**Hand-over note: CO2 jet car for a science centre**

The centre's show team wants a small four-wheeled car that a jet of carbon dioxide drives across their hall. It explains thrust and timing to school groups, so the audience must be able to see what keeps the firing order. They want one car; we make one a year at most.

What they asked for:
- It carries three standard 25 g CO2 cartridges: 25 mm diameter, 101.6 mm long, 3/8-24 UNF neck, 100 g each when full, 58 bar at 20 °C.
- The cartridges fire in turn, never two at once, over and over until they are empty. No battery or electronics.
- After a push at walking pace it runs at least 20 m at 20 °C, unsteered, inside a lane 2 m wide.
- The floor is varnished wood with raised joints. Keep 10 mm clear under the car, and leave no marks.
- It travels ready to run in a case measuring 330 x 225 x 155 mm inside.
- At most 1.3 kg with full cartridges, as a presenter holds it up in one hand.
- Loaded and carried, it must not be able to fire. The presenter releases it by hand at the start line.
- The presenter changes all three cartridges between shows with one hand tool.
- Anything that sees full cartridge pressure is proved at 80 bar.

Money: 300 euros for materials and bought parts. Our hours are booked as training and don't count.

On our side: we are a small prototype workshop with one fitter. The printer's bed is 250 x 210 mm, and there is no money for production tooling.

The designer's answer:

## What the hall and the gas ask for

Sizes are in mm. Positions are from the rear axle's centre: x forward, y left, z up from the plane through both axles.

- **Pressure.** 58 bar in use and 80 bar on proof, but only as far as the valves. Beyond them I want a few bar, so that light parts will do.
- **Weight.** I estimate 1.1 kg, or 11 N. The cartridges are 300 g of that.
- **Timing power.** With no battery, the firing order must come from the rolling wheels. The valves must therefore turn easily against full pressure.
- **Locked wheels.** If someone pushes the car while it is locked, the rear treads slip. I take their grip high, as two thirds of the car's weight: 7.3 x 0.055 = 0.4 N m at the axle.

## Layout

| Choice | Taken | Rejected, and why |
|---|---|---|
| Cartridges | Across the car | Lengthwise: the valve spindles would stand square to the axle and need bevel gears |
| Timing | Rotary valves on spur gears | Cams and poppets: a follower and a return spring in every head |
| Jet | One nozzle on the centre plane | A jet at each valve, 36 off centre: 7 N x 0.036 = 0.25 N m of yaw |
| Front wheels | 80 diameter | 60: the front valve gear would clear the floor by only 5.6 |
| Frame | Two pieces | One piece: 261 long on a 250 bed |

The rear wheels are 110 across and the wheelbase is 175. The front wheels' outer faces are only 50 from the centre plane, so they run inboard of the valve gears, which start at 60.

## Gears the audience can see

A ten-tooth pinion on the rear axle drives a 20-tooth gear on either side of it, 45.3 away. An idler takes the motion on to the front valve and turns it the same way as the others. The gears stand open on the right-hand side, though the pinion and the two gears beside it are partly seen through the rear wheel's windows.

The valves turn at half axle speed, so one cycle takes 2 x π x 110 = 691 of travel. Each valve is open for 91°, or 175 of travel. The order is middle, rear, front, and the shortest gap between pulses is about 18, from rear to front. Drag takes up the train's play one way, and most at the front valve, which only widens that gap.

Module 3 prints well. The worst tooth load comes with the train locked: 0.4 / 0.015 = 27 N. Over 10 of shared face width that is about 27 / (10 x 3 x 0.2) = 4.5 MPa, under a tenth of the 50 or so that PLA bears along its layers.

## A valve that 58 bar cannot jam

Gas comes up behind a small PTFE piston and presses it onto a ground steel disc. Once a turn, a slot in the disc passes the piston's bore.

- Seat force: (4.2² - 1.5²) x π/4 x 5.8 = 70 N.
- Seat friction: 70 x 0.1 x 3.5 = 25 N mm. With stem seal and bearings I allow 0.04 N m per valve.
- At the axle: 3 x 0.04 / 2 = 0.06 N m, or 0.07 with the gears. That is 0.07 / 0.055 = 1.3 N at the treads.

Two 686 ball bearings take the thrust. Rotor and stem seal lie downstream, so they have no pressure between pulses. On the cartridge's side, the aluminium body is thinnest round the thread, at 2.2. Even with 80 bar there, hoop stress at the bore is 8 x (7² + 4.8²) / (7² - 4.8²) = 22 MPa.

A 1.5 vent crosses this wall. Without it, a cartridge that still holds gas would give no warning before it left the last thread. The vent opens after 0.5 of lift, when the cartridge leaves its O-ring and more than six turns of thread still hold it. It points forward into the car, away from the hand. The hole can at most triple the 22 MPa to 66, and 6061-T6 yields at about 240.

A hollow, hardened pin pierces the cartridge. Its slanted point folds the cap aside as a flap.

## Thrust from a throttled flow

The pin's bore is 1.4, the seat's 1.5 and the nozzle's throat 3.5. Allowing 0.7 for losses in the two small bores, the chamber sees 58 x (1.4 / 3.5)² x 0.7 = 6.5 bar absolute. Thrust is about 1.1 x 0.65 x 9.6 = 7 N with a valve fully open. I estimate 3.6 N on average against 1.6 N of drag; both need testing.

At this pressure I print the nozzle solid in PLA. On proof at 16 bar, the 2.4 wall round the relief valve's insert sees 1.6 x (8.5² + 6.1²) / (8.5² - 6.1²) = 5 MPa at its bore, partly across the layers, where PLA bears 25 or so. What the cold gas adds isn't shown, and has to be worked out. A relief valve set to 10 bar sits on its chamber in case ice blocks the throat. Its 5 seat has twice the throat's area.

## Getting three outlets into one nozzle

Rear and front valves feed the nozzle through 7.94 copper tube, threaded straight into the valves and glued into two sockets. The middle valve joins the front line through a formed silicone hose, tied at both ends. Copper bends by hand, so the fitter sets the lines until the nozzle slides on freely. There are no cables.

## Locking the train

A 4 pin passes through the frame into a blind hole in the rear valve's gear. It fits at one angle only, where all three valves are shut and the nearest pulse is 40 of travel away. Pulling it out releases the car. The three gears are alike, with three holes each on different radii, and every valve has a guide of its own in the frame. The same pin therefore sets every gear during assembly.

Loose in its guide, the pin would slide out when the car is tipped onto its left side. A 3.5 x 1.5 O-ring, in a slit across the rear guide, therefore grips it. Rubber of 5 MPa stretched by a tenth gives a tension of 5 x 1.77 x 0.1 = 0.89 N, which presses on the pin with 2 x π x 0.89 = 5.6 N all round. At a friction of 0.3 that holds 1.7 N, and the pin weighs 0.06 N.

## Pieces and how one fitter makes them

With one car to make and no tooling budget, everything large is printed. Metal is kept for the valves and lines, the axles, the idler's bush and the lock pin.

| Pieces | Material | Process | What it asks of the shape |
|---|---|---|---|
| Chassis, front carrier | PLA | Printed, bearing seats bored | Flat undersides, pointed axle tunnels |
| Wheels, spacers, pinion, idler | PLA | Printed, bores reamed | One flat face down |
| Valve gears | PLA | Printed | Outer face down |
| Nozzle | PLA | Printed solid, throat and sockets drilled | Stands on sockets and foot |
| Treads | Silicone | Moulded cold on the rim | Vee groove as a key |
| Axles | Stainless 303 | Turned, milled, ground | Flats for screws |
| Valve bodies | Aluminium 6061-T6 | Milled, anodised | Three set-ups, and one more for the vent |
| Rotors | Stainless 303 | Turned, milled, ground | Sealing face at one end |
| Piercing pins | Stainless 420 | Turned, hardened, ground | Slant ground last |
| Glands, idler bush, nipple | Brass | Turned; nipple also coped | Round |
| Seats | PTFE | Turned | Spigot for an O-ring |
| Rear and front lines | Copper tube | Threaded, bent | Bend radii of 16 and more |
| Middle stub | Copper | Turned | Barb in a second chucking |
| Lock pin | Stainless 304 | Bent rod | One bend |

Bought: four 608 and six 686 bearings, ten EPDM O-rings, relief valve and its threaded insert, hose, cable ties, thread tape, M3 inserts, screws, washers and the cartridges.

## Assembly and reloading

1. Press in the bearings and the lock pin's O-ring, join the two frame pieces and fit the front axle.
2. Build each valve and spin it onto its line at the bench until it points true.
3. Lower the valves into their pockets and tie them down.
4. Fit the nozzle, then the hose.
5. Fit rear axle, pinion and idler, then each valve gear where the lock pin enters it.
6. Fit the spacers and the right wheel, run the cartridges in short of their pins, and fit the left wheel.

The left rear wheel covers the rear two cartridges. It comes off by one M3 screw, while a set screw in the long spacer keeps the axle in place. At the start line the cartridges are screwed home by hand, which pierces them.

## Check against the brief

| Target | Verdict |
|---|---|
| Three 25 g cartridges | Met |
| Timing in sight | Met from the right, partly through the rear wheel's windows |
| Fires in turn, no battery | Met; pulses at least 18 of travel apart |
| Fires until empty | To be tested; a run may end with gas left |
| 20 m run, 2 m lane | To be tested. 2 N of thrust beyond drag could bring 1.1 kg to about 8.5 m/s in 20 m; what stops the car has to be settled with the centre |
| 10 mm floor clearance | Met: 12, under the front valve gear |
| No marks | To be tested; pale silicone treads |
| Case 330 x 225 x 155 | Met: 292 x 200 x 138 |
| 1.3 kg | 1.1 kg estimated; to be tested on the scales |
| Cannot fire when carried | Met up to the start line, as the cartridges are not yet pierced. Met after that by the lock pin, which its O-ring holds at any tilt with about 1.7 N against the pin's 0.06 N; the force of the presenter's pull is to be tested |
| One tool to reload | A 2.5 hex key for the left wheel; whether a presenter can turn the cartridges by hand, at about 1 N m, is to be tested |
| 80 bar proof | To be tested, with water |
| 300 euros | Not costed, so all parts have to be priced before we order; printed gears and frame, 608 bearings, cable ties and directly threaded tube serve it |

Still open:
- The jet is about 92 above the floor and takes weight off the rear wheels. I estimate 4.8 N is left there, which at a friction of 0.5 passes 2.4 N against the 1.3 N needed. A dusty floor could stop the valves: if its friction is below 1.3 / 4.8 = 0.27, the jet must sit lower or the valves drag less.
- A car that is stopped with a valve open empties that cartridge. I must ask the centre whether that will do.
- A run may end with gas left. The presenter must hold the car and roll it until all three cartridges are empty before unscrewing them. Nothing shows that they are empty, so if a vent hisses, the presenter stops unscrewing until it is quiet. Each valve needs a pressure indicator, which isn't in the model yet.
- The piercing point is through the cap 0.4 before the O-ring seals, so some gas is lost through the vent while a cartridge is screwed home. The pin must be at least 0.4 shorter, if it still opens the cap fully then.
- The PTFE seats creep and wear, and are replaced; after how many runs is to be tested.
- The printed nozzle must pass its own proof at 16 bar.

design.py (build123d, millimetres) builds the pieces and their assembly, and ends with product, the parts list, where each made piece names the folder of its shop programs. Its other words: bodies: what moves as one, the first standing still; joins: how the copies of a body hold; joints: a tree, each at 0 in the pose drawn; loose: taken away before the rest moves; flexible: thin and springy; couples: gears, screws, belts and cables; rolls: how it runs on the floor; order: each copy with the way it comes from, and how far; show: about six seconds of the product at work; along: threaded on before the wire is fixed; tube: a soft hose that may be pinched shut; in_place: wound, tied or threaded where it sits; yearly: how many are made in a year; spec: the ratings, loads, sizes and flows of such a product. Part 1 of 2:

FILE: design.py
"""A printed car that three CO2 cartridges push through one nozzle.

The rear axle turns three rotary valves through a train of spur gears, so the cartridges fire in turn.
Car coordinates: x forward from the rear axle, y to the left, z up from the line through all axles and spindles.
"""
from math import acos, asin, atan2, cos, degrees, pi, radians, sin, sqrt, tan

from build123d import *


# Wheels and axles
WHEELBASE = 175
REAR_D, FRONT_D = 110, 80  # over the treads
TREAD, CROWN, WHEEL_W, HUB_D = 1, 0.2, 9, 29
KEY_W, KEY_DEPTH = 4, 1  # vee groove that keys the tread to the rim
REAR_OUT, FRONT_OUT = 100, 50  # outer faces, from the centre plane
REAR_HUB, FRONT_HUB = 18, 23  # lengths from the outer face
WINDOWS = 5
REAR_WINDOW_R, REAR_WINDOW_ANGLE, REAR_WINDOW_CORNERS = 44.5, 58, (4, 8.5)
FRONT_WINDOW_AT, FRONT_WINDOW = 22.4, (15.5, 23)
REAR_WINDOW_TURN, FRONT_WINDOW_TURN = 48, 43  # first window, from the hub screw
REAR_TURN, FRONT_TURN = -36, 46  # where the axles' flats point
REAR_SCREW_AT, FRONT_SCREW_AT = 13.5, 16  # hub screws, from the outer face
AXLE_D, AXLE_BORE, AXLE_CHAMFER = 8, 8.1, 0.5
REAR_AXLE_L, FRONT_AXLE_L = 199, 2 * FRONT_OUT
FLAT_R, FLAT_L = 3.5, 8  # flats for the hub screws
END_THREAD, END_PITCH, END_TAP_DRILL, END_SINK, END_THREAD_L, END_DRILL_L = 4, 0.7, 3.3, 4.4, 11, 14
BEARING_BORE, BEARING_D, BEARING_W = 8, 22, 7  # 608 ball bearing
BEARING_SEAT_D = BEARING_D - 0.08  # a press in PLA; a shoulder and a nose trap the bearing as well
NOSE_D, NOSE_L, END_PLAY = 12, 2, 0.2  # noses bear on the inner rings only
SPACER_D = 21
SPACER_SCREW_AT = 10  # a set screw makes the long spacer a collar, which keeps the axle in while the left wheel is off
INSERT_D, INSERT_L, INSERT_HOLE_L, M3_CLEAR = 4, 4, 5, 3.4  # M3 heat-set insert
INSERT_SUNK, M3_HEAD_CLEAR, SCREW_GRIP = 0.3, 6.2, 6
M3_SINK_D = 6.72  # ISO 10642 head
LEAD_IN = 0.4
RAKE = degrees(asin((REAR_D - FRONT_D) / 2 / WHEELBASE))

# Gear train
MODULE, PRESSURE_ANGLE, THINNING = 3, 20, 0.2
GEAR_TEETH, PINION_TEETH, PINION_SHIFT = 20, 10, 0.1
GEAR_W, PINION_W = 12, 14
MESH = MODULE * ((GEAR_TEETH + PINION_TEETH) / 2 + PINION_SHIFT)
VALVE_X = (-MESH, MESH, 115)
IDLER_X = (VALVE_X[1] + VALVE_X[2]) / 2
IDLER_Z = sqrt(MESH**2 - (IDLER_X - VALVE_X[1]) ** 2)
GEAR_Y, IDLER_Y, PINION_Y = -72, -71, -70  # outer faces
SLOT_R, SLOT_W, SLOT_ANGLE = 7.5, 1, 56  # four arc slits round the hub
GEAR_SLOT_TURNS = (15, 141, 274)  # where the first slit of the rear, middle and front gear points
SOCKET_PLAY = 0.2  # of the D socket on the rotor's peg
# Each gear has one place at which the lock pin enters it, on a radius of its own: there all three valves are shut
LOCK_PLACES, LOCK_HOLE_D, LOCK_DEPTH, LOCK_LUG_R = ((22, 195), (16, 240), (18, 240)), 4.3, 6, 5  # radius and direction from each spindle
LOCK_PIN_D, LOCK_PIN_L, LOCK_PIN_GRIP, LOCK_PIN_R = 4, 52, 16, 6
LOCK_RING, LOCK_RING_Y, LOCK_SLIT = (3.5, 1.5), -30, (7, 1.4)  # an O-ring in a slit across the rear guide grips the pin
PINION_HUB_D, PINION_SCREW_AT = 20, 21
PINION_TURN = 24
BUSH_D, BUSH_PLAY, BUSH_BORE, BUSH_L, BUSH_CHAMFER = 6, 0.08, 3.2, GEAR_W + 0.4, 0.3

# Chassis
BASE_Z, DECK_Z, RAIL_Z = -25, -17, -2  # underside, top of the flat frame, top of the valve rail
SIDE_Y = (-38, -26)  # the valve rail
FRONT_RAIL_Y, REAR_RAIL_Y = (15, 27), (35, 49)
CROSS_X = ((84, 96), (133, 146))
FRAME_FILLET, POST_BLEND, KNEE_BLEND = 6, 6, 4
SADDLE_W, SADDLE_TOP, SADDLE_CORNER, SADDLE_PLAY = 31, 5, 5, 0.2
STEP_Y, STEP_TOP = -46, -7  # a step outside the rail closes each valve's pocket and guides the lock pin
LEDGE_W, LEDGE_L, TIE_Y, TIE_SLOT_Z = 10, 9, -21, -12  # the valve is tied down to a ledge, with the strap clear of its vent
POST_D, POST_BOSS_D, COLUMN_W, LEG_W, LEG_SPREAD, LEG_LEAN = 11, 19, 14, 6, 27, 34
HOUSING_D, REAR_HOUSING_Y, FRONT_HOUSING_Y = 28, (-39, 49), (-25, 25)
HOUSING_BORE, RELIEF_D, RELIEF_L = 11, 18, 1
PLINTH_W, PLINTH_Y, ARCH_Z = 24, 8, 1
PRONG_Y, PRONG_W, PRONG_END = 20, 10, 170  # the front carrier is screwed to two prongs, as the whole frame is longer than the printer's bed
TOE_X, TOE_T, GUSSET_X, GUSSET_SLOPE, GUSSET_FILLET, GUSSET_TOP_W = 139, 0.8, 143, 50, 7, 4
PEG_X, DOWEL_D, DOWEL_L, CARRIER_SCREW_X = 152, 4, 3, 162
CRADLE_W, CRADLE_Y, CRADLE_TOP, CRADLE_CORNER, CRADLE_FILLET = 37, (57.5, 64), 17, 13, 9
CRADLE_BORE, CRADLE_BORE_Z = 27, 0.7  # cartridges slide in through the rings; for the rear two, the left rear wheel comes off by its one screw
CRADLE_WINDOW, CRADLE_WINDOW_Y = (19, 11), 52
CRADLE_SLOT_X, CRADLE_SLOT_W, CRADLE_SLOTS = 11, 2.5, ((23, 4), (41, 7))
PEDESTAL = ((-13, ARCH_Z + 1), (-19, 9))  # the knee under the nozzle
LAYER_STEP = 0.06  # the crests of the printed layers stand this proud of the sloping seat

# Nozzle: lengths run aft from the sockets' mouths
NOZZLE_AT, NOZZLE_PITCH = (-5.7, 0, 36.6), 3
SOCKET_Y, SOCKET_BORE = 8, 8.3
SOCKET_DEPTH, LINE_IN = 15.5, 14  # the sockets leave room for glue and for the lines' scatter in length
SOCKET_SKIN = ((5.6, 0), (5.8, 12), (6.1, 19), (6.9, 25), (8.2, 30))  # radius, length
SHOULDER = ((18, 10, 1.5), (23, 14.5, 5), (27, 18, 7.8), (31, 20, 9.5))  # length, half width, half height
TAIL = ((52, 20, 9.5), (58, 15, 8.5), (63, 6.5, 6.5))
BELL_D, NOZZLE_L, BELL_LIP = 28.6, 74, 1.4
PASSAGE_D, PASSAGE_END, CHAMBER_D, CHAMBER = 5, 3.1, 12, (38, 51)
THROAT_D, THROAT_AT, EXIT_CONE, EXIT_CONE_L = 3.5, 61, 30, 1.7  # opens to 4.4, which suits 6.5 bar in the chamber; the bell is only a guard
POP_AT, POP_DIP, POP_BOSS_D, POP_FACE = 47, 30, 17, 18  # the relief valve hangs under the chamber's left flank
POP_THREAD, POP_PITCH, POP_THREAD_L = 9.728, 25.4 / 28, 6  # G1/8
POP_INSERT_D, POP_INSERT_L, POP_GLUE, POP_PASSAGE_D = 12, 8, 0.1, 6
POP_HEX, POP_D, POP_L, POP_SEAT_D, POP_VENT_D = (13, 4), 11, 16, 5, 3.5
FOOT_W, FOOT_L, FOOT_T, FOOT_DROP, NECK_W = 24, 14.5, 4.7, 18.3, 12
FOOT_SCREW_Y, FOOT_SCREW_AT = 4, 9  # two screws from below

# Valve: Z runs from its outlet toward the cartridge, X up the outlet
OUTLET_Y = -36
BLOCK_W, BLOCK_L, BLOCK_X = 15, 15, (-10, 9)
BARREL_D, BEARING_BOSS_D, BODY_ENDS, BODY_CHAMFER = 14, 17, (-22, 21), 0.7
NECK_D, COLLAR_D, COLLAR, COLLAR_RING = 12.6, 14.5, (13, 24), (11.3, 0.3)
FLUTES, FLUTE_D, FLUTE_DEPTH = 36, 2.5, 0.15
PORT_THREAD, PORT_PITCH, PORT_TAP_DRILL, PORT_THREAD_END = 9.525, 25.4 / 24, 8.5, 11.4  # 3/8-24 UNF cartridge neck
OUTLET_PITCH, OUTLET_DEPTH = 25.4 / 32, 10  # 5/16-32 tyre-valve thread
OUTLET_THREAD_L, OUTLET_TAP_DRILL, OUTLET_END = 12, 7.15, 4  # tapped past the tube's end, so that the valve can be turned to point true
FACE_RING, FACE_GAP, PORT_FLOOR = (4.5, 2), 1.5, 9.7
VENT_D, VENT_AT = 1.5, 12.2  # just beyond the face O-ring, beside the plain end of the cartridge's neck
PIN_D, PIN_BORE, PIN_L, PIN_POINT, PIN_LAND = 2.4, 1.4, 3, 0.8, 0.15
PIN_SLANT, PIN_MOUTH = 30, 2.5  # the point is ground off aslant; the middle of its mouth stands this high over the port's floor
PIN_SEAT_D, PIN_PRESS, PIN_FOOT_L, PIN_LEAD = 6, 0.03, 2.5, (5.6, 0.6)
PIN_DRILL, REAM_SHORT = 5.8, 0.5
WELL_D, WELL_X, WELL_FLOOR, FEED_D, FEED_END = 3.5, -1.1, 5.5, 2.2, 7  # two holes lead from the pin to the back of the seat
TRACK_R, SEAT_HOLE_D, SEAT_PLAY, SEAT_L, SEAT_RING, SEAT_GAP = 3.5, 4.2, 0.05, 4.3, (2.5, 1), 0.3
SEAT_DRILL, SEAT_SINK, SEAT_SPIGOT, SEAT_CHAMFER = 4, 4.8, (2.6, 1.3), 0.2  # the seat's O-ring sits on a spigot and seals in the reamed pocket
GAS_D, PORT_ARC = 1.5, 42  # the seat's bore and the rotor's slot overlap for 91 degrees
ROTOR_ROOM_D, ROTOR_FACE, ROTOR_D, ROTOR_NECK_D, ROTOR_NOSE_D = 12, -0.8, 11, 5, 7.6
DISC_T, ROTOR_NECK_L, SHIELD_T, ROTOR_NOSE_L = 1.2, 1.6, 0.7, 0.3
ROTOR_BEARING = (6, 13, 5)  # 686 ball bearing
STEM_PLAY, STEM_RING, STEM_RING_AT, STEM_GROOVE = 0.1, (4, 1), -18.5, (4.25, 1.4)
PEG_L, PEG_FLAT, PEG_FLAT_L, PEG_THREAD_L, PEG_DRILL_L, PEG_TAP_DRILL, PEG_SINK = 7, 2.3, 7.5, 8, 9.5, 2.5, 3.3
GLAND_D, GLAND_PITCH, GLAND_NOSE, GLAND_RECESS, GLAND_HOLES = 14, 0.75, (12.8, 2), (10.5, 0.4), (4.8, 1.5, 2.5)
GLAND_THREAD_L, GLAND_DRILL_L, EDGE_BREAK = 6.6, 7.8, 0.3

# 25 g cartridge
CARTRIDGE_D, CARTRIDGE_L, CARTRIDGE_WALL, CAP_T, SLEEVE_T = 25, 101.6, 1.5, 0.6, 0.1
CARTRIDGE_NECK_L, CARTRIDGE_SHOULDER = 11.5, ((6.3, 14), (9.6, 19), (11.8, 24.5), (CARTRIDGE_D / 2, 30))
CARTRIDGE_NOSE = (8.2, 2)  # the plain end of the neck
CARTRIDGE_Y = OUTLET_Y + PORT_FLOOR + FACE_GAP

# Gas lines: 5/16 inch soft copper tube
LINE_D, LINE_WALL, LINE_THREAD_L = 7.94, 1.2, 14
LINE_Z = COLLAR[1] - OUTLET_DEPTH
REAR_RISE, REAR_RISE_R, LOOP_R = 83, 32, 18
LOOP_START, LOOP_LOW, LOOP_HIGH, LOOP_YAW, LOOP_LEAN = 14, 48.5, 40, -4, 9
FRONT_RISE, FRONT_CORNERS, FRONT_RUN_OUT, FRONT_R = 31, ((117, -28, 88), (82, 2, 51)), 27, 16
BRANCH_AT, BRANCH_HOLE = 16, 4.5  # the middle line joins the front one
SADDLE_FOOT_D, SADDLE_FOOT_L, COPE_D = 12, 7.5, 8  # the nipple's foot straddles the front line
BARB_SHANK_D, BARB_TIP_D, BARB_BORE, BARB_L = 6.8, 6, 4.5, 11.5  # for 1/4 inch hose; the ridges are as wide as the tube
BARB_CONES, BARB_LAND, BARB_TIE_L = (3, 2.5), 0.4, 4  # each hose tie sits between two ridges
STUB_L, STUB_CHAMFER = 30.5, 0.3
HOSE_D, HOSE_BORE, HOSE_BEND, HOSE_R = 13, 6.5, 120, 12.5  # an elbow that is cured in this shape
TAPE_L, TAPE_T = 5.5, 0.2
TIE_W, TIE_T, TIE_HEAD, TIE_BITE = 3.6, 1.1, (4.5, 6, 6), 0.5
VALVE_TIE_HEAD, HOSE_TIE_TURNS = 60, (240, 115)

LOW = (Align.CENTER, Align.CENTER, Align.MIN)
HIGH = (Align.CENTER, Align.CENTER, Align.MAX)
CAR = Location((0, 0, REAR_D / 2)) * Rot(0, RAKE, 0)
AHEAD = Vector(cos(radians(NOZZLE_PITCH)), 0, sin(radians(NOZZLE_PITCH)))
NOZZLE = Plane(NOZZLE_AT, x_dir=(0, -1, 0), z_dir=-AHEAD)


def polar(r, angle):
    return r * cos(radians(angle)), r * sin(radians(angle))


def side_plane(y):
    """The car's side view at y; a negative extrusion runs to the left."""
    return Plane.XZ.offset(-y)


def lathe_section(*points):
    """A half section of (radius, z) corners, ready to revolve about Z."""
    with BuildSketch(Plane.XZ) as section:
        with BuildLine():
            Polyline(*points, close=True)
        make_face()
    return section.sketch


def ring_section(bore, outside, z0, z1):
    return lathe_section((bore / 2, z0), (outside / 2, z0), (outside / 2, z1), (bore / 2, z1))


def axle_hole_section(length, bore=AXLE_BORE, lead=LEAD_IN):
    r = bore / 2
    return lathe_section((0, 0), (r + lead, 0), (r, lead), (r, length - lead), (r + lead, length), (0, length))


def hub_screw_plane(hub_d, z, turn=0):
    """Where the insert of a radial hub screw lies, looking outward."""
    return Plane((*polar(hub_d / 2 - INSERT_SUNK, turn), z), x_dir=(0, 0, 1), z_dir=(*polar(1, turn), 0))


def hub_screw_hole(hub_d, z, turn=0):
    """The seat of the insert, and the way for the screw down to the axle."""
    with BuildPart(mode=Mode.PRIVATE) as hole:
        with Locations(hub_screw_plane(hub_d, z, turn).offset(1)):
            Cylinder(INSERT_D / 2, INSERT_L + 1.4, align=HIGH)
            Cylinder(M3_CLEAR / 2, hub_d / 2, align=HIGH)
    return hole.part


# ---------------------------------------------------------------- chassis


def deck_plan():
    """The flat frame: far rails, cross members and the arms of the three cradles."""

    def strip(x0, x1, y0, y1):
        return Pos((x0 + x1) / 2, (y0 + y1) / 2) * Rectangle(x1 - x0, y1 - y0, mode=Mode.PRIVATE)

    half = CRADLE_W / 2
    with BuildSketch(Plane.XY.offset(BASE_Z)) as plan:
        add(strip(VALVE_X[1], CROSS_X[1][1], *FRONT_RAIL_Y))
        add(strip(VALVE_X[0], VALVE_X[1], *REAR_RAIL_Y))
        for x0, x1 in CROSS_X:
            add(strip(x0, x1, SIDE_Y[0], FRONT_RAIL_Y[1]))
        for y in (-PRONG_Y, PRONG_Y):
            add(strip(CROSS_X[1][0], PRONG_END, y - PRONG_W / 2, y + PRONG_W / 2))
        for x, y in zip(VALVE_X, (REAR_RAIL_Y[0], FRONT_RAIL_Y[0], FRONT_RAIL_Y[0])):
            add(strip(x - half, x + half, y, CRADLE_Y[1]))
        corners = ((CROSS_X[1][0], FRONT_RAIL_Y[0]), (VALVE_X[2] + half, FRONT_RAIL_Y[1]), (VALVE_X[1] - half, FRONT_RAIL_Y[0]), (VALVE_X[0] - half, REAR_RAIL_Y[0]))
        fillet([plan.vertices().sort_by_distance((*corner, 0))[0] for corner in corners], FRAME_FILLET)
    return plan.sketch


def side_outline():
    """The valve rail with its three saddles and the A-frame that carries the idler."""
    half = SADDLE_W / 2
    with BuildSketch(side_plane(SIDE_Y[0])) as side:
        with Locations(((VALVE_X[0] + VALVE_X[2]) / 2, BASE_Z)):
            Rectangle(VALVE_X[2] - VALVE_X[0], RAIL_Z - BASE_Z, align=(Align.CENTER, Align.MIN))
        with Locations(*[(x, BASE_Z) for x in VALVE_X]):
            Rectangle(SADDLE_W, SADDLE_TOP - BASE_Z, align=(Align.CENTER, Align.MIN))
        fillet(side.vertices().group_by(Axis.Y)[-1], SADDLE_CORNER)
        with Locations((VALVE_X[2] + half, BASE_Z)):
            Rectangle(CROSS_X[1][1] - VALVE_X[2] - half, DECK_Z - BASE_Z, align=Align.MIN)
        lean = tan(radians(LEG_LEAN))
        with BuildSketch(mode=Mode.PRIVATE) as window:
            inside = LEG_SPREAD - LEG_W / cos(radians(LEG_LEAN))
            Polygon((COLUMN_W / 2, RAIL_Z), (inside, RAIL_Z), (COLUMN_W / 2, RAIL_Z + (inside - COLUMN_W / 2) / lean), align=None)
            fillet(window.vertices(), 1)
            mirror(about=Plane.YZ)
        with Locations((IDLER_X, 0)):
            shoulder = LEG_SPREAD - (IDLER_Z - RAIL_Z) * lean
            Polygon((-LEG_SPREAD, RAIL_Z), (LEG_SPREAD, RAIL_Z), (shoulder, IDLER_Z), (-shoulder, IDLER_Z), align=None)
            add(window.sketch, mode=Mode.SUBTRACT)
        with Locations((IDLER_X, IDLER_Z)):
            Circle(POST_BOSS_D / 2)
        slot = BARREL_D + SADDLE_PLAY
        with Locations(*[(x, slot / 2) for x in VALVE_X]):
            SlotCenterToCenter(slot, slot, rotation=90, mode=Mode.SUBTRACT)
        fillet(side.vertices().filter_by(lambda v: abs(abs(Vector(v.X - IDLER_X, v.Y - IDLER_Z)) - POST_BOSS_D / 2) < 0.01 and v.Y < IDLER_Z - 1), POST_BLEND)
    return side.sketch


def lock_holes():
    """x, z of the lock pin's guide under each valve."""
    return [(x + polar(*place)[0], polar(*place)[1]) for x, place in zip(VALVE_X, LOCK_PLACES)]


def cradle():
    """The ring that guards a cartridge's base, on its swept foot."""
    with BuildPart(mode=Mode.PRIVATE) as ring:
        with BuildSketch(side_plane(CRADLE_Y[0])) as plate:
            with Locations((0, DECK_Z)):
                Rectangle(CRADLE_W, CRADLE_TOP - DECK_Z, align=(Align.CENTER, Align.MIN))
            fillet(plate.vertices().group_by(Axis.Y)[-1], CRADLE_CORNER)
        extrude(amount=CRADLE_Y[0] - CRADLE_Y[1])
        with BuildSketch(Plane.YZ):
            with Locations((CRADLE_Y[0], DECK_Z)):
                Rectangle(CRADLE_FILLET, CRADLE_FILLET, align=(Align.MAX, Align.MIN))
            with Locations((CRADLE_Y[0] - CRADLE_FILLET, DECK_Z + CRADLE_FILLET)):
                Circle(CRADLE_FILLET, mode=Mode.SUBTRACT)
        extrude(amount=CRADLE_W / 2, both=True)
        with BuildSketch(side_plane(CRADLE_Y[1])):
            with Locations((0, CRADLE_BORE_Z)):
                Circle(CRADLE_BORE / 2)
        extrude(amount=CRADLE_W, mode=Mode.SUBTRACT)
    return ring.part


def bearing_seats():
    """x, y of each seat's mouth, and the way into it along y."""
    return [(x, y, way) for x, ends in ((0, REAR_HOUSING_Y), (WHEELBASE, FRONT_HOUSING_Y)) for y, way in zip(ends, (1, -1))]


def axle_way(x, ends):
    """The way for an axle, pointed at the top so that it prints without support, with a 608 bearing seat at each end."""
    with BuildPart(mode=Mode.PRIVATE) as room:
        with BuildSketch(side_plane(ends[0])):
            with Locations((x, 0)):
                Circle(HOUSING_BORE / 2)
                Rectangle(HOUSING_BORE / 2, HOUSING_BORE / 2, rotation=45, align=Align.MIN)
        extrude(amount=ends[0] - ends[1])
        for y, way in zip(ends, (1, -1)):
            with Locations(Plane((x, y, 0), z_dir=(0, way, 0))):
                Cylinder(BEARING_SEAT_D / 2, BEARING_W, align=LOW)
                Cylinder(RELIEF_D / 2, BEARING_W + RELIEF_L, align=LOW)
                Cone(BEARING_SEAT_D / 2 + LEAD_IN, BEARING_SEAT_D / 2, LEAD_IN, align=LOW)
    return room.part


def carrier_screw_planes():
    """The front carrier's soles at each of its screws, looking down."""
    return [Plane((CARRIER_SCREW_X, way * PRONG_Y, DECK_Z), x_dir=(1, 0, 0), z_dir=(0, 0, -1)) for way in (-1, 1)]


def foot_screw_planes():
    """The nozzle's foot at each of its screws, looking down."""
    return [Plane(NOZZLE.from_local_coords((way * FOOT_SCREW_Y, -FOOT_DROP, FOOT_SCREW_AT)), x_dir=AHEAD, z_dir=-NOZZLE.y_dir) for way in (-1, 1)]


POST_END = IDLER_Y + BUSH_L - (BUSH_L - GEAR_W) / 2


def make_chassis():
    r = HOUSING_D / 2
    with BuildPart() as chassis:
        extrude(deck_plan(), DECK_Z - BASE_Z)
        extrude(side_outline(), SIDE_Y[0] - SIDE_Y[1])
        for x in VALVE_X:
            add(Pos(x) * cradle())
        with BuildSketch(Plane.XY.offset(BASE_Z)):
            with Locations(*[(x, CRADLE_WINDOW_Y) for x in VALVE_X]):
                SlotOverall(*CRADLE_WINDOW)
            for y, length in CRADLE_SLOTS:
                with Locations(*[(x + way * CRADLE_SLOT_X, y) for x in VALVE_X for way in (-1, 1) if x > 0 or y > REAR_RAIL_Y[0]]):
                    SlotOverall(length, CRADLE_SLOT_W, rotation=90)
        extrude(amount=-BASE_Z, mode=Mode.SUBTRACT)

        # Each valve's block sits in a pocket, which takes the torque of piercing
        with Locations(*[(x, (STEP_Y + SIDE_Y[0]) / 2, BASE_Z) for x in VALVE_X]):
            Box(SADDLE_W, SIDE_Y[0] - STEP_Y, STEP_TOP - BASE_Z, align=LOW)
        with Locations(*[(x, OUTLET_Y, BLOCK_X[0]) for x in VALVE_X]):
            Box(BLOCK_W + SADDLE_PLAY, BLOCK_L + SADDLE_PLAY, SADDLE_TOP - BLOCK_X[0], align=LOW, mode=Mode.SUBTRACT)
        with Locations(*[Plane((x, STEP_Y, 0), z_dir=(0, 1, 0)) for x in VALVE_X]):
            Cylinder(BEARING_BOSS_D / 2 + SADDLE_PLAY, OUTLET_Y - BLOCK_L / 2 - STEP_Y, align=LOW, mode=Mode.SUBTRACT)

        # The lock pin's guides; the rear one stands in a lug, from which the pin is drawn straight out past the cradle
        lug_x, lug_z = lock_holes()[0]
        with BuildSketch(side_plane(STEP_Y)) as lug:
            with Locations((lug_x - LOCK_LUG_R, BASE_Z)):
                Rectangle(VALVE_X[0] - SADDLE_W / 2 - lug_x + LOCK_LUG_R, lug_z + LOCK_LUG_R - BASE_Z, align=Align.MIN)
            fillet(lug.vertices().group_by(Axis.Y)[-1].sort_by(Axis.X)[0], LOCK_LUG_R)
        extrude(amount=STEP_Y - SIDE_Y[1])
        with BuildSketch(side_plane(STEP_Y)):
            with Locations(*lock_holes()):
                Circle(LOCK_HOLE_D / 2)
        extrude(amount=STEP_Y - SIDE_Y[1], mode=Mode.SUBTRACT)

        # The slit for the lock pin's O-ring is open at the top
        with BuildSketch(side_plane(LOCK_RING_Y - LOCK_SLIT[1] / 2)):
            with Locations((lug_x, lug_z)):
                Circle(LOCK_SLIT[0] / 2)
                Rectangle(LOCK_SLIT[0], 2 * LOCK_LUG_R, align=(Align.CENTER, Align.MIN))
        extrude(amount=-LOCK_SLIT[1], mode=Mode.SUBTRACT)

        # Ledges under the valves' ports, each with a tunnel for its tie
        with Locations(*[(x, SIDE_Y[1] + LEDGE_L / 2, BASE_Z) for x in VALVE_X]):
            Box(LEDGE_W, LEDGE_L, -BASE_Z - BARREL_D / 2 - 0.1, align=LOW)
        with Locations(*[(x, TIE_Y, TIE_SLOT_Z) for x in VALVE_X]):
            Box(LEDGE_W, TIE_W + 0.8, TIE_T + 0.9, align=HIGH, mode=Mode.SUBTRACT)

        # Idler post
        with BuildSketch(side_plane(SIDE_Y[0])):
            with Locations((IDLER_X, IDLER_Z)):
                Circle(POST_D / 2)
        extrude(amount=SIDE_Y[0] - POST_END)
        with Locations(side_plane(POST_END)):
            with Locations((IDLER_X, IDLER_Z)):
                CounterBoreHole(M3_CLEAR / 2, INSERT_D / 2, INSERT_HOLE_L, 2 * INSERT_HOLE_L)

        # Rear axle housing: an arch from the valve rail over to the plinth
        with BuildSketch(side_plane(REAR_HOUSING_Y[0])):
            Circle(r)
        extrude(amount=REAR_HOUSING_Y[0] - REAR_HOUSING_Y[1])
        with Locations((0, (PLINTH_Y + REAR_HOUSING_Y[1]) / 2, BASE_Z)):
            Box(PLINTH_W, REAR_HOUSING_Y[1] - PLINTH_Y, -BASE_Z, align=LOW)
        with Locations((0, (SIDE_Y[1] + PLINTH_Y) / 2, ARCH_Z)):
            Box(HOUSING_D + 2, PLINTH_Y - SIDE_Y[1], HOUSING_D, align=HIGH, mode=Mode.SUBTRACT)

        # Nozzle pedestal
        seat = [NOZZLE.from_local_coords((0, -FOOT_DROP - LAYER_STEP, z)) for z in (FOOT_L, 0)]
        with BuildSketch(side_plane(0)) as knee:
            with BuildLine():
                Polyline((0, r - 1), (0, PEDESTAL[0][1]), *PEDESTAL, *[(p.X, p.Z) for p in seat], close=True)
            make_face()
            fillet(knee.vertices().sort_by_distance((*PEDESTAL[1], 0))[0], KNEE_BLEND)
        extrude(amount=FOOT_W / 2, both=True)
        for plane in foot_screw_planes():
            with Locations(plane.offset(HOUSING_D)):
                CounterBoreHole(M3_CLEAR / 2, M3_HEAD_CLEAR / 2, HOUSING_D - SCREW_GRIP + LAYER_STEP, HOUSING_D + 1)

        add(axle_way(0, REAR_HOUSING_Y), mode=Mode.SUBTRACT)

        # Pegs and screw holes for the front carrier
        with Locations(*[(PEG_X, way * PRONG_Y, DECK_Z) for way in (-1, 1)]):
            Cylinder(DOWEL_D / 2, DOWEL_L, align=LOW)
        chamfer(chassis.edges().filter_by(lambda e: e.geom_type == GeomType.CIRCLE and abs(e.arc_center.Z - DECK_Z - DOWEL_L) < 0.01 and abs(e.arc_center.X - PEG_X) < 0.01), LEAD_IN)
        for plane in carrier_screw_planes():
            with Locations(plane.offset(DECK_Z - BASE_Z)):
                CounterBoreHole(M3_CLEAR / 2, M3_HEAD_CLEAR / 2, DECK_Z - BASE_Z - SCREW_GRIP, DECK_Z - BASE_Z)
    return chassis.part


def make_front_carrier():
    """The front axle's housing, on two tapered gussets and a keel."""
    r = HOUSING_D / 2 - 0.05
    back, chin = polar(r, 90 + GUSSET_SLOPE), polar(r, -45)
    keel = chin[0] - (chin[1] - DECK_Z)
    with BuildPart() as carrier:
        for way in (-1, 1):
            with BuildSketch(side_plane(way * PRONG_Y)) as gusset:
                with BuildLine():
                    Polyline((TOE_X, DECK_Z), (WHEELBASE, DECK_Z), (WHEELBASE, 0), (WHEELBASE + back[0], back[1]), (GUSSET_X, DECK_Z + TOE_T), (TOE_X, DECK_Z + TOE_T), close=True)
                make_face()
                fillet(gusset.vertices().sort_by_distance((GUSSET_X, DECK_Z + TOE_T, 0))[0], GUSSET_FILLET)
            extrude(amount=PRONG_W / 2, both=True)
        with BuildSketch(Plane.YZ.offset(TOE_X)):
            foot, top = PRONG_Y - PRONG_W / 2, PRONG_Y + PRONG_W / 2 - GUSSET_TOP_W
            Polygon((-foot, DECK_Z), (foot, DECK_Z), (top, r), (-top, r), align=None)
        extrude(amount=WHEELBASE - TOE_X, mode=Mode.SUBTRACT)
        with BuildSketch(side_plane(0)):
            with Locations((WHEELBASE, 0)):
                Circle(HOUSING_D / 2)
                Polygon((-keel, DECK_Z), (keel, DECK_Z), chin, (-chin[0], chin[1]), align=None)
        extrude(amount=FRONT_HOUSING_Y[1], both=True)
        add(axle_way(WHEELBASE, FRONT_HOUSING_Y), mode=Mode.SUBTRACT)
        # One round hole and one slot for the pegs, and the inserts' seats
        with BuildSketch(Plane.XY.offset(DECK_Z)):
            with Locations((PEG_X, -PRONG_Y)):
                Circle(DOWEL_D / 2 + 0.1)
            with Locations((PEG_X, PRONG_Y)):
                SlotCenterToCenter(1, DOWEL_D + 0.2, rotation=90)
        extrude(amount=DOWEL_L + 1, mode=Mode.SUBTRACT)
        with Locations(*carrier_screw_planes()):
            Hole(INSERT_D / 2, INSERT_HOLE_L + 1)
    return carrier.part


# ---------------------------------------------------------------- wheels and axles


def rim_line(d):
    r, mid = d / 2 - TREAD, WHEEL_W / 2
    return [(r, 0), (r, mid - KEY_W / 2), (r - KEY_DEPTH, mid), (r, mid + KEY_W / 2), (r, WHEEL_W)]


def make_rear_wheel():
    with BuildPart() as wheel:
        revolve(lathe_section((0, 0), *rim_line(REAR_D), (0, WHEEL_W)), Axis.Z)
        with BuildSketch(mode=Mode.PRIVATE) as window:
            with BuildLine():
                inner = CenterArc((0, 0), HUB_D / 2 - 0.2, -REAR_WINDOW_ANGLE / 2, REAR_WINDOW_ANGLE)
                outer = CenterArc((0, 0), REAR_WINDOW_R, -REAR_WINDOW_ANGLE / 2, REAR_WINDOW_ANGLE)
                Line(inner @ 0, outer @ 0)
                Line(inner @ 1, outer @ 1)
            make_face()
            fillet(window.vertices().group_by(Axis.X)[0], REAR_WINDOW_CORNERS[0])
            fillet(window.vertices().group_by(Axis.X)[-1], REAR_WINDOW_CORNERS[1])
        with BuildSketch():
            with PolarLocations(0, WINDOWS, REAR_WINDOW_TURN):
                add(window.sketch)
        extrude(amount=WHEEL_W, mode=Mode.SUBTRACT)
        Cylinder(HUB_D / 2, REAR_HUB, align=LOW)
        revolve(axle_hole_section(REAR_HUB), Axis.Z, mode=Mode.SUBTRACT)
        add(hub_screw_hole(HUB_D, REAR_SCREW_AT), mode=Mode.SUBTRACT)
    return wheel.part


FRONT_WHEEL_L = FRONT_OUT - FRONT_HOUSING_Y[1] - END_PLAY


def make_front_wheel():
    with BuildPart() as wheel:
        revolve(lathe_section((0, 0), *rim_line(FRONT_D), (0, WHEEL_W)), Axis.Z)
        with BuildSketch():
            with PolarLocations(FRONT_WINDOW_AT, WINDOWS, FRONT_WINDOW_TURN):
                Ellipse(FRONT_WINDOW[0] / 2, FRONT_WINDOW[1] / 2)
        extrude(amount=WHEEL_W, mode=Mode.SUBTRACT)
        Cylinder(HUB_D / 2, FRONT_HUB, align=LOW)
        Cylinder(NOSE_D / 2, FRONT_WHEEL_L, align=LOW)
        revolve(axle_hole_section(FRONT_WHEEL_L), Axis.Z, mode=Mode.SUBTRACT)
        add(hub_screw_hole(HUB_D, FRONT_SCREW_AT), mode=Mode.SUBTRACT)
    return wheel.part


def tread(d):
    """Silicone that cures cold, so that the printed wheel can lie in the mould."""
    with BuildPart() as band:
        with BuildSketch(Plane.XZ):
            with BuildLine():
                rim = Polyline((d / 2 - CROWN, 0), *rim_line(d), (d / 2 - CROWN, WHEEL_W))
                ThreePointArc(rim @ 1, (d / 2, WHEEL_W / 2), rim @ 0)
            make_face()
        revolve(axis=Axis.Z)
    return band.part


def make_rear_tread():
    return tread(REAR_D)


def make_front_tread():
    return tread(FRONT_D)


REAR_FLATS = (REAR_SCREW_AT - REAR_OUT, PINION_Y + PINION_SCREW_AT, REAR_OUT - REAR_HUB - SPACER_SCREW_AT, REAR_OUT - REAR_SCREW_AT)
FRONT_FLATS = (FRONT_SCREW_AT - FRONT_OUT, FRONT_OUT - FRONT_SCREW_AT)


def axle(length, flats):
    """Ground rod, centred on the origin, tapped M4 at both ends."""
    point = END_TAP_DRILL / 2 / tan(radians(59))
    with BuildPart() as rod:
        Cylinder(AXLE_D / 2, length)
        chamfer(rod.edges().filter_by(GeomType.CIRCLE), AXLE_CHAMFER)
        with Locations(*[(FLAT_R + AXLE_D / 2, 0, z) for z in flats]):
            Box(AXLE_D, AXLE_D, FLAT_L, mode=Mode.SUBTRACT)
        hole = ((0, 0), (END_SINK / 2, 0), (END_THREAD / 2, (END_SINK - END_THREAD) / 2), (END_THREAD / 2, END_THREAD_L), (END_TAP_DRILL / 2, END_THREAD_L), (END_TAP_DRILL / 2, END_DRILL_L), (0, END_DRILL_L + point))
        for way in (-1, 1):
            revolve(lathe_section(*[(r, way * (length / 2 - z)) for r, z in hole]), Axis.Z, mode=Mode.SUBTRACT)
    return rod.part


def make_rear_axle():
    return axle(REAR_AXLE_L, REAR_FLATS)


def make_front_axle():
    return axle(FRONT_AXLE_L, FRONT_FLATS)


SHORT_SPACER_L = REAR_OUT - REAR_HUB + PINION_Y
LONG_SPACER_L = REAR_OUT - REAR_HUB - REAR_HOUSING_Y[1] - END_PLAY
PINION_L = REAR_HOUSING_Y[0] - PINION_Y - END_PLAY


def make_short_spacer():
    with BuildPart() as spacer:
        Cylinder(SPACER_D / 2, SHORT_SPACER_L, align=LOW)
        revolve(axle_hole_section(SHORT_SPACER_L), Axis.Z, mode=Mode.SUBTRACT)
    return spacer.part


def make_long_spacer():
    with BuildPart() as spacer:
        Cylinder(SPACER_D / 2, LONG_SPACER_L - NOSE_L, align=LOW)
        Cylinder(NOSE_D / 2, LONG_SPACER_L, align=LOW)
        revolve(axle_hole_section(LONG_SPACER_L), Axis.Z, mode=Mode.SUBTRACT)
        add(hub_screw_hole(SPACER_D, SPACER_SCREW_AT), mode=Mode.SUBTRACT)
    return spacer.part


# ---------------------------------------------------------------- gears


def gear_outline(teeth, shift=0.0):
    """Involute teeth, the first on +X. Small gears have round, undercut roots."""
    alpha = radians(PRESSURE_ANGLE)
    pitch = MODULE * teeth / 2
    base, tip, root = pitch * cos(alpha), pitch + MODULE, pitch + MODULE * (shift - 1.25)
    half = (pi / 2 + 2 * shift * tan(alpha) - THINNING / MODULE) / teeth + tan(alpha) - alpha
    radii = [base + (tip - base) * (k / 6) ** 2 for k in range(7)]
    flank = [(r, degrees(half - tan(acos(base / r)) + acos(base / r))) for r in radii]
    step, foot, corner = 360 / teeth, flank[0][1], 0.3 * MODULE
    with BuildSketch() as outline:
        with BuildLine():
            for at in (k * step for k in range(teeth)):
                Spline([polar(r, at - a) for r, a in flank])
                ThreePointArc(polar(tip, at - flank[-1][1]), polar(tip, at), polar(tip, at + flank[-1][1]))
                Spline([polar(r, at + a) for r, a in reversed(flank)])
                if teeth < 17:
                    ThreePointArc(polar(base, at + foot), polar(root, at + step / 2), polar(base, at + step - foot))
                else:
                    inset = degrees(corner / root)
                    Line(polar(base, at + foot), polar(root + corner, at + foot))
                    RadiusArc(polar(root + corner, at + foot), polar(root, at + foot + inset), corner)
                    Line(polar(root, at + foot + inset), polar(root, at + step - foot - inset))
                    RadiusArc(polar(root, at + step - foot - inset), polar(root + corner, at + step - foot), corner)
                    Line(polar(root + corner, at + step - foot), polar(base, at + step - foot))
        make_face()
    return outline.sketch


def make_valve_gear():
    with BuildPart() as gear:
        extrude(gear_outline(GEAR_TEETH), GEAR_W, dir=(0, 0, 1))
        with BuildSketch():
            for quarter in range(4):
                with BuildLine(mode=Mode.PRIVATE):
                    arc = CenterArc((0, 0), SLOT_R, 90 * quarter - SLOT_ANGLE / 2, SLOT_ANGLE)
                SlotArc(arc, SLOT_W)
        extrude(amount=GEAR_W, mode=Mode.SUBTRACT)
        # The D socket fits the rotor's peg one way only
        with BuildSketch(Plane.XY.offset(GEAR_W).rotated((0, 0, -PORT_LEAD))):
            Circle((STEM_D + SOCKET_PLAY) / 2)
            with Locations((PEG_FLAT + SOCKET_PLAY / 2, 0)):
                Rectangle(STEM_D, STEM_D, align=(Align.MIN, Align.CENTER), mode=Mode.SUBTRACT)
        extrude(amount=-PEG_L, mode=Mode.SUBTRACT)
        chamfer(gear.faces().sort_by(Axis.Z)[-1].edges().filter_by(lambda e: (e.center() - (0, 0, GEAR_W)).length < STEM_D / 2 + 1), LEAD_IN)
        with Locations(*[(*polar(r, turn - toward), GEAR_W) for (r, toward), turn in zip(LOCK_PLACES, GEAR_TURNS)]):
            CounterSinkHole(LOCK_HOLE_D / 2, LOCK_HOLE_D / 2 + LEAD_IN, LOCK_DEPTH, 90)
        with Locations(Plane.XY.rotated((180, 0, 0))):
            CounterSinkHole(M3_CLEAR / 2, M3_SINK_D / 2, GEAR_W, 90)
    return gear.part


def make_idler():
    with BuildPart() as idler:
        extrude(gear_outline(PINION_TEETH, PINION_SHIFT), GEAR_W, dir=(0, 0, 1))
        revolve(axle_hole_section(GEAR_W, BUSH_D, 0.3), Axis.Z, mode=Mode.SUBTRACT)
    return idler.part


def make_pinion():
    with BuildPart() as pinion:
        extrude(gear_outline(PINION_TEETH, PINION_SHIFT), PINION_W, dir=(0, 0, 1))
        Cylinder(PINION_HUB_D / 2, PINION_L - NOSE_L, align=LOW)
        Cylinder(NOSE_D / 2, PINION_L, align=LOW)
        revolve(axle_hole_section(PINION_L), Axis.Z, mode=Mode.SUBTRACT)
        add(hub_screw_hole(PINION_HUB_D, PINION_SCREW_AT, PINION_TURN - REAR_TURN), mode=Mode.SUBTRACT)
    return pinion.part


def make_idler_bush():
    with BuildPart() as bush:
        revolve(ring_section(BUSH_BORE, BUSH_D - BUSH_PLAY, 0, BUSH_L), Axis.Z)
        chamfer([e for e in bush.edges().filter_by(GeomType.CIRCLE) if e.radius > BUSH_BORE / 2 + 0.1], BUSH_CHAMFER)
    return bush.part


def lock_pin_route():
    """From its tip to the end of its grip."""
    return [Vector(0, 0, 0), Vector(0, 0, LOCK_PIN_L), Vector(LOCK_PIN_GRIP, 0, LOCK_PIN_L)], [LOCK_PIN_R]


def make_lock_pin():
    with BuildPart() as pin:
        add(bent_tube(lock_pin_route(), LOCK_PIN_D))
        chamfer(pin.faces().filter_by(GeomType.PLANE).edges(), AXLE_CHAMFER)
    return pin.part


def meshing_turn(turn, teeth, toward, other_teeth):
    """Where a tooth of the mating gear points, which lies in the direction `toward`."""
    return toward + 180 + (180 - (turn - toward) * teeth) / other_teeth


def nearest_tooth(turn, teeth, wanted):
    return turn + round((wanted - turn) * teeth / 360) * 360 / teeth


IDLER_BEARING = degrees(atan2(IDLER_Z, IDLER_X - VALVE_X[1]))
MIDDLE_TURN = meshing_turn(PINION_TURN, PINION_TEETH, 0, GEAR_TEETH)
IDLER_TURN = meshing_turn(MIDDLE_TURN, GEAR_TEETH, IDLER_BEARING, PINION_TEETH)
GEAR_TURNS = (
    nearest_tooth(meshing_turn(PINION_TURN, PINION_TEETH, 180, GEAR_TEETH), GEAR_TEETH, GEAR_SLOT_TURNS[0]),
    nearest_tooth(MIDDLE_TURN, GEAR_TEETH, GEAR_SLOT_TURNS[1]),
    nearest_tooth(meshing_turn(IDLER_TURN, PINION_TEETH, -IDLER_BEARING, GEAR_TEETH), GEAR_TEETH, GEAR_SLOT_TURNS[2]),
)
# Timing: a valve is open while its rotor's slot passes the seat, straight below. The car is locked midway between the front and the middle pulse
SEAT_TURN = 270
PORT_LEAD = SEAT_TURN - (GEAR_TURNS[1] + GEAR_TURNS[2]) / 2
PORT_TURNS = [turn + PORT_LEAD for turn in GEAR_TURNS]


# ---------------------------------------------------------------- nozzle and gas lines


def ellipses(rows):
    faces = []
    for z, half_width, half_height in rows:
        with BuildSketch(Plane.XY.offset(z), mode=Mode.PRIVATE) as section:
            Ellipse(half_width, half_height)
        faces.append(section.sketch.face())
    return faces


def pop_plane():
    """On the face of the relief valve's boss, looking outward, in the nozzle's coordinates."""
    out = Vector(*polar(1, 180 + POP_DIP), 0)
    return Plane(out * POP_FACE + (0, 0, POP_AT), x_dir=(0, 0, 1), z_dir=out)


def make_nozzle():
    """Z runs aft along the jet, Y up."""
    waist, bell = TAIL[-1], BELL_D / 2
    with BuildPart() as nozzle:
        loft(ellipses(SHOULDER))
        extrude(ellipses(SHOULDER[-1:])[0], TAIL[0][0] - SHOULDER[-1][0], dir=(0, 0, 1))
        loft(ellipses(TAIL))
        revolve(lathe_section((0, waist[0] - 2), (waist[1] - 0.7, waist[0] - 2), (bell, NOZZLE_L - 0.8), (bell, NOZZLE_L), (0, NOZZLE_L)), Axis.Z)
        for x in (-SOCKET_Y, SOCKET_Y):
            with BuildSketch(Plane.XZ.shift_origin((x, 0, 0))):
                with BuildLine():
                    Spline(*SOCKET_SKIN)
                    Polyline(SOCKET_SKIN[0], (0, 0), (0, SOCKET_SKIN[-1][1] + 2), (SOCKET_SKIN[-1][0], SOCKET_SKIN[-1][1] + 2), SOCKET_SKIN[-1])
                make_face()
            revolve(axis=Axis((x, 0, 0), (0, 0, 1)))
        with BuildSketch():
            with BuildLine():
                sole = Polyline((0, -FOOT_DROP), (FOOT_W / 2, -FOOT_DROP), (FOOT_W / 2, FOOT_T - FOOT_DROP))
                neck = ThreePointArc(sole @ 1, (NECK_W / 2 + 0.3, -FOOT_DROP / 2), (SOCKET_Y, -SOCKET_SKIN[0][0] + 0.8))
                Polyline(neck @ 1, (SOCKET_Y, -0.5), (0, -0.5))
                mirror(about=Plane.YZ)
            make_face()
        extrude(amount=FOOT_L)
        # The relief valve's boss is pointed toward the printer's bed
        with BuildSketch(pop_plane()):
            Circle(POP_BOSS_D / 2)
            Rectangle(POP_BOSS_D / 2, POP_BOSS_D / 2, rotation=135, align=Align.MIN)
        extrude(amount=-POP_FACE)

        # Two passages meet in a chamber ahead of the throat
        with BuildPart(mode=Mode.PRIVATE) as socket:
            bore = SOCKET_BORE / 2
            revolve(lathe_section((0, 0), (bore + LEAD_IN, 0), (bore, LEAD_IN), (bore, SOCKET_DEPTH), (PASSAGE_D / 2, SOCKET_DEPTH + 3), (PASSAGE_D / 2, SOCKET_DEPTH + 4), (0, SOCKET_DEPTH + 4)), Axis.Z)
        for way in (-1, 1):
            with Locations((way * SOCKET_Y, 0, 0)):
                add(socket.part, mode=Mode.SUBTRACT)
            for x, z in ((SOCKET_Y, SOCKET_DEPTH + 4), (PASSAGE_END, CHAMBER[0] + 0.5)):
                with BuildSketch(Plane.XY.offset(z)):
                    with Locations((way * x, 0)):
                        Circle(PASSAGE_D / 2)
            loft(mode=Mode.SUBTRACT)
        flare = THROAT_D / 2 + EXIT_CONE_L * tan(radians(EXIT_CONE / 2))
        revolve(lathe_section((0, CHAMBER[0]), (CHAMBER_D / 2, CHAMBER[0]), (CHAMBER_D / 2, CHAMBER[1]), (THROAT_D / 2, THROAT_AT - 1), (THROAT_D / 2, THROAT_AT),
                              (flare, THROAT_AT + EXIT_CONE_L), (bell - BELL_LIP, NOZZLE_L), (0, NOZZLE_L)), Axis.Z, mode=Mode.SUBTRACT)
        with Locations(pop_plane()):
            CounterBoreHole(POP_PASSAGE_D / 2, POP_INSERT_D / 2 + POP_GLUE, POP_INSERT_L, POP_FACE)
        with Locations(Plane.XZ.offset(FOOT_DROP)):
            with Locations((-FOOT_SCREW_Y, FOOT_SCREW_AT), (FOOT_SCREW_Y, FOOT_SCREW_AT)):
                Hole(INSERT_D / 2, INSERT_HOLE_L)
    return nozzle.part


def socket_point(y, ahead):
    return Vector(NOZZLE_AT) + (0, y, 0) + AHEAD * ahead


def rear_line_route():
    """Corners from the valve to the nozzle, and the radius at each."""
    start = socket_point(-SOCKET_Y, LOOP_START)
    heading, left = Vector(*polar(1, LOOP_YAW), 0), Vector(*polar(1, LOOP_YAW + 90), 0)
    low = start + heading * LOOP_LOW
    high = low + (Vector(0, 0, cos(radians(LOOP_LEAN))) + left * sin(radians(LOOP_LEAN))) * 2 * LOOP_R
    corners = [Vector(VALVE_X[0], OUTLET_Y, LINE_Z), Vector(VALVE_X[0], OUTLET_Y, REAR_RISE), high - heading * LOOP_HIGH, high, low, start, socket_point(-SOCKET_Y, -LINE_IN)]
    return corners, [REAR_RISE_R] * 2 + [LOOP_R] * 3


def front_line_route():
    corners = [Vector(VALVE_X[2], OUTLET_Y, LINE_Z), Vector(VALVE_X[2], OUTLET_Y, FRONT_RISE), *map(Vector, FRONT_CORNERS), socket_point(SOCKET_Y, FRONT_RUN_OUT), socket_point(SOCKET_Y, -LINE_IN)]
    return corners, [FRONT_R] * 4


def branch_axis():
    """The front line's centre at the branch."""
    ahead, behind = front_line_route()[0][-3:-1]
    along = (ahead - behind).normalized()
    return Axis(behind + along * BRANCH_AT, along)


def hose_corner():
    """Where the elbow's legs meet, over the middle valve."""
    branch = branch_axis().position
    span = abs(Vector(VALVE_X[1] - branch.X, OUTLET_Y - branch.Y))
    return Vector(VALVE_X[1], OUTLET_Y, branch.Z + span * tan(radians(HOSE_BEND - 90)))


def branch_plane():
    """On the front line's centre, looking out along the hose."""
    line = branch_axis()
    out = (hose_corner() - line.position).normalized()
    return Plane(line.position, x_dir=line.direction - out * out.dot(line.direction), z_dir=out)

def branch_hole_plane():
    """Where the nipple's bore meets the front line's skin, looking square out of the tube."""
    line, out = branch_axis(), branch_plane().z_dir
    square = (out - line.direction * out.dot(line.direction)).normalized()
    return Plane(line.position + out * (LINE_D / 2 / out.dot(square)), z_dir=square)


BRANCH_SKEW = branch_plane().z_dir.get_angle(branch_axis().direction) - 90


def hose_route():
    return [Vector(VALVE_X[1], OUTLET_Y, LINE_Z + STUB_L - BARB_L), hose_corner(), branch_plane().offset(SADDLE_FOOT_L).origin], [HOSE_R]


def bent_tube(route, outside, bore=0):
    corners, radii = route
    with BuildPart(mode=Mode.PRIVATE) as tube:
        with BuildLine() as path:
            here = corners[0]
            for before, corner, after, radius in zip(corners, corners[1:], corners[2:], radii):
                into, out = (corner - before).normalized(), (after - corner).normalized()
                reach = radius * tan(radians(into.get_angle(out)) / 2)
                if (corner - into * reach - here).length > 1e-3:
                    here = Line(here, corner - into * reach) @ 1
                here = TangentArc(here, corner + out * reach, tangent=into) @ 1
            Line(here, corners[-1])
        with BuildSketch(Plane(corners[0], z_dir=corners[1] - corners[0])):
            Circle(outside / 2)
            if bore:
                Circle(bore / 2, mode=Mode.SUBTRACT)
        sweep(path=path.wire())
    return tube.part


def make_rear_line():
    return bent_tube(rear_line_route(), LINE_D, LINE_D - 2 * LINE_WALL)


def make_front_line():
    with BuildPart() as line:
        add(bent_tube(front_line_route(), LINE_D, LINE_D - 2 * LINE_WALL))
        with Locations(branch_hole_plane()):
            Hole(BRANCH_HOLE / 2, LINE_D / 2)
    return line.part


def barb_corners():
    """(diameter, distance from the tip) over both ridges, down to the shoulder that stops the hose."""
    first = BARB_CONES[0] + BARB_LAND
    second = first + BARB_TIE_L + BARB_CONES[1] + BARB_LAND
    return [(BARB_TIP_D, 0), (LINE_D, BARB_CONES[0]), (LINE_D, first), (BARB_SHANK_D, first), (BARB_SHANK_D, first + BARB_TIE_L),
            (LINE_D, second - BARB_LAND), (LINE_D, second), (BARB_SHANK_D, second), (BARB_SHANK_D, BARB_L)]


def barbed_section(tip, *foot):
    return lathe_section((BARB_BORE / 2, tip), *[(d / 2, tip - back) for d, back in barb_corners()], *foot, (BARB_BORE / 2, 0))


TIE_FROM_TIP = BARB_CONES[0] + BARB_LAND + BARB_TIE_L / 2
NIPPLE_L = SADDLE_FOOT_L + BARB_L


def make_middle_stub():
    r = LINE_D / 2
    with BuildPart() as stub:
        revolve(barbed_section(STUB_L, (r, STUB_L - BARB_L), (r, STUB_CHAMFER), (r - STUB_CHAMFER, 0)), Axis.Z)
    return stub.part


def make_branch_nipple():
    """Its foot is coped to lie half round the front line."""
    with BuildPart() as nipple:
        revolve(barbed_section(NIPPLE_L, (SADDLE_FOOT_D / 2, SADDLE_FOOT_L), (SADDLE_FOOT_D / 2, 0)), Axis.Z)
        with BuildSketch(Plane.YZ.rotated((0, BRANCH_SKEW, 0))):
            Circle(COPE_D / 2)
            Rectangle(COPE_D, COPE_D, align=(Align.CENTER, Align.MAX))
        extrude(amount=SADDLE_FOOT_D, both=True, mode=Mode.SUBTRACT)
    return nipple.part


def make_relief_valve():
    """Drawn shut, without its poppet and spring; the thread points to -Z."""
    with BuildPart() as valve:
        revolve(lathe_section((0, -POP_THREAD_L), (POP_THREAD / 2, -POP_THREAD_L), (POP_THREAD / 2, 0), (POP_D / 2, 0), (POP_D / 2, POP_L - 1), (POP_D / 2 - 1, POP_L), (0, POP_L)), Axis.Z)
        with BuildSketch():
            RegularPolygon(POP_HEX[0] / 2, 6, major_radius=False)
        extrude(amount=POP_HEX[1])
        Cylinder(POP_SEAT_D / 2, POP_THREAD_L, align=HIGH, mode=Mode.SUBTRACT)
        with Locations((0, 0, POP_HEX[1] + POP_VENT_D)):
            for turn in ((90, 0, 0), (0, 90, 0)):
                Cylinder(POP_VENT_D / 2, POP_D + 1, rotation=turn, mode=Mode.SUBTRACT)
    return valve.part


def make_hose():
    return bent_tube(hose_route(), HOSE_D, HOSE_BORE)


def make_thread_tape():
    r, turns = LINE_D / 2, int(TAPE_L / OUTLET_PITCH + 0.5)
    with BuildPart() as tape:
        revolve(lathe_section((r, 0), *[(r + TAPE_T * (1 if k % 2 else 0.5), k * TAPE_L / turns / 2) for k in range(2 * turns + 1)], (r, TAPE_L)), Axis.Z)
    return tape.part


def cable_tie(inside, radius, head_turn):
    """A strap drawn tight round `inside`, with its ratchet head and the stub of its cut tail."""
    with BuildPart() as tie:
        with BuildSketch():
            add(inside)
            offset(amount=TIE_T)
            add(inside, mode=Mode.SUBTRACT)
        extrude(amount=TIE_W / 2, both=True)
        with BuildSketch(Plane((*polar(radius + TIE_T / 2, head_turn), 0), x_dir=(0, 0, 1), z_dir=(*polar(1, head_turn), 0))):
            RectangleRounded(*TIE_HEAD[1:], 0.8)
        extrude(amount=TIE_HEAD[0])
        with BuildSketch(Plane((*polar(radius + TIE_T / 2 + TIE_HEAD[0], head_turn), 0), x_dir=(0, 0, 1), z_dir=(*polar(1, head_turn), 0))):
            Rectangle(TIE_W + 0.4, TIE_W)
            Rectangle(TIE_W - 0.4, TIE_T, mode=Mode.SUBTRACT)
        extrude(amount=-TIE_HEAD[0] / 2, mode=Mode.SUBTRACT)
    return tie.part


def make_hose_tie():
    with BuildSketch() as hose:
        Circle(HOSE_D / 2 - TIE_BITE)
    return cable_tie(hose.sketch, HOSE_D / 2 - TIE_BITE, 0)


def make_valve_tie():
    """X is up; the strap goes round the valve's port and through the ledge."""
    r, corner = BARREL_D / 2, (TIE_SLOT_Z, LEDGE_W / 2)
    touch = degrees(atan2(corner[1], corner[0]) - acos(r / Vector(corner).length))
    with BuildSketch() as girth:
        with BuildLine():
            arc = CenterArc((0, 0), r, -touch, 2 * touch)
            Polyline(arc @ 1, corner, (corner[0], -corner[1]), arc @ 0)
        make_face()
    return cable_tie(girth.sketch, r, 90 - VALVE_TIE_HEAD)


# ---------------------------------------------------------------- valves
# The gas comes up behind a PTFE seat and presses it onto the rotor's face; two ball bearings take that thrust.
# Once a turn the rotor's slot passes the seat. Rotor, stem seal and gland lie downstream, and are without pressure between pulses.

SEAT_FLOOR = ROTOR_FACE + SEAT_L + SEAT_GAP
SEAT_SHOULDER = SEAT_L - SEAT_SPIGOT[1]
DISC_BACK = ROTOR_FACE - DISC_T
SHIELD_FACE = DISC_BACK - ROTOR_NECK_L
ROTOR_SHOULDER = SHIELD_FACE - SHIELD_T - ROTOR_NOSE_L
GLAND_FACE = ROTOR_SHOULDER - 2 * ROTOR_BEARING[2]
STEM_D = ROTOR_BEARING[0] - STEM_PLAY
PEG_END = GEAR_Y + GEAR_W - PEG_L - OUTLET_Y
PIN_FLOOR = PORT_FLOOR - PIN_FOOT_L
DRILL_POINT = 0.5 / tan(radians(59))  # length for each mm of diameter
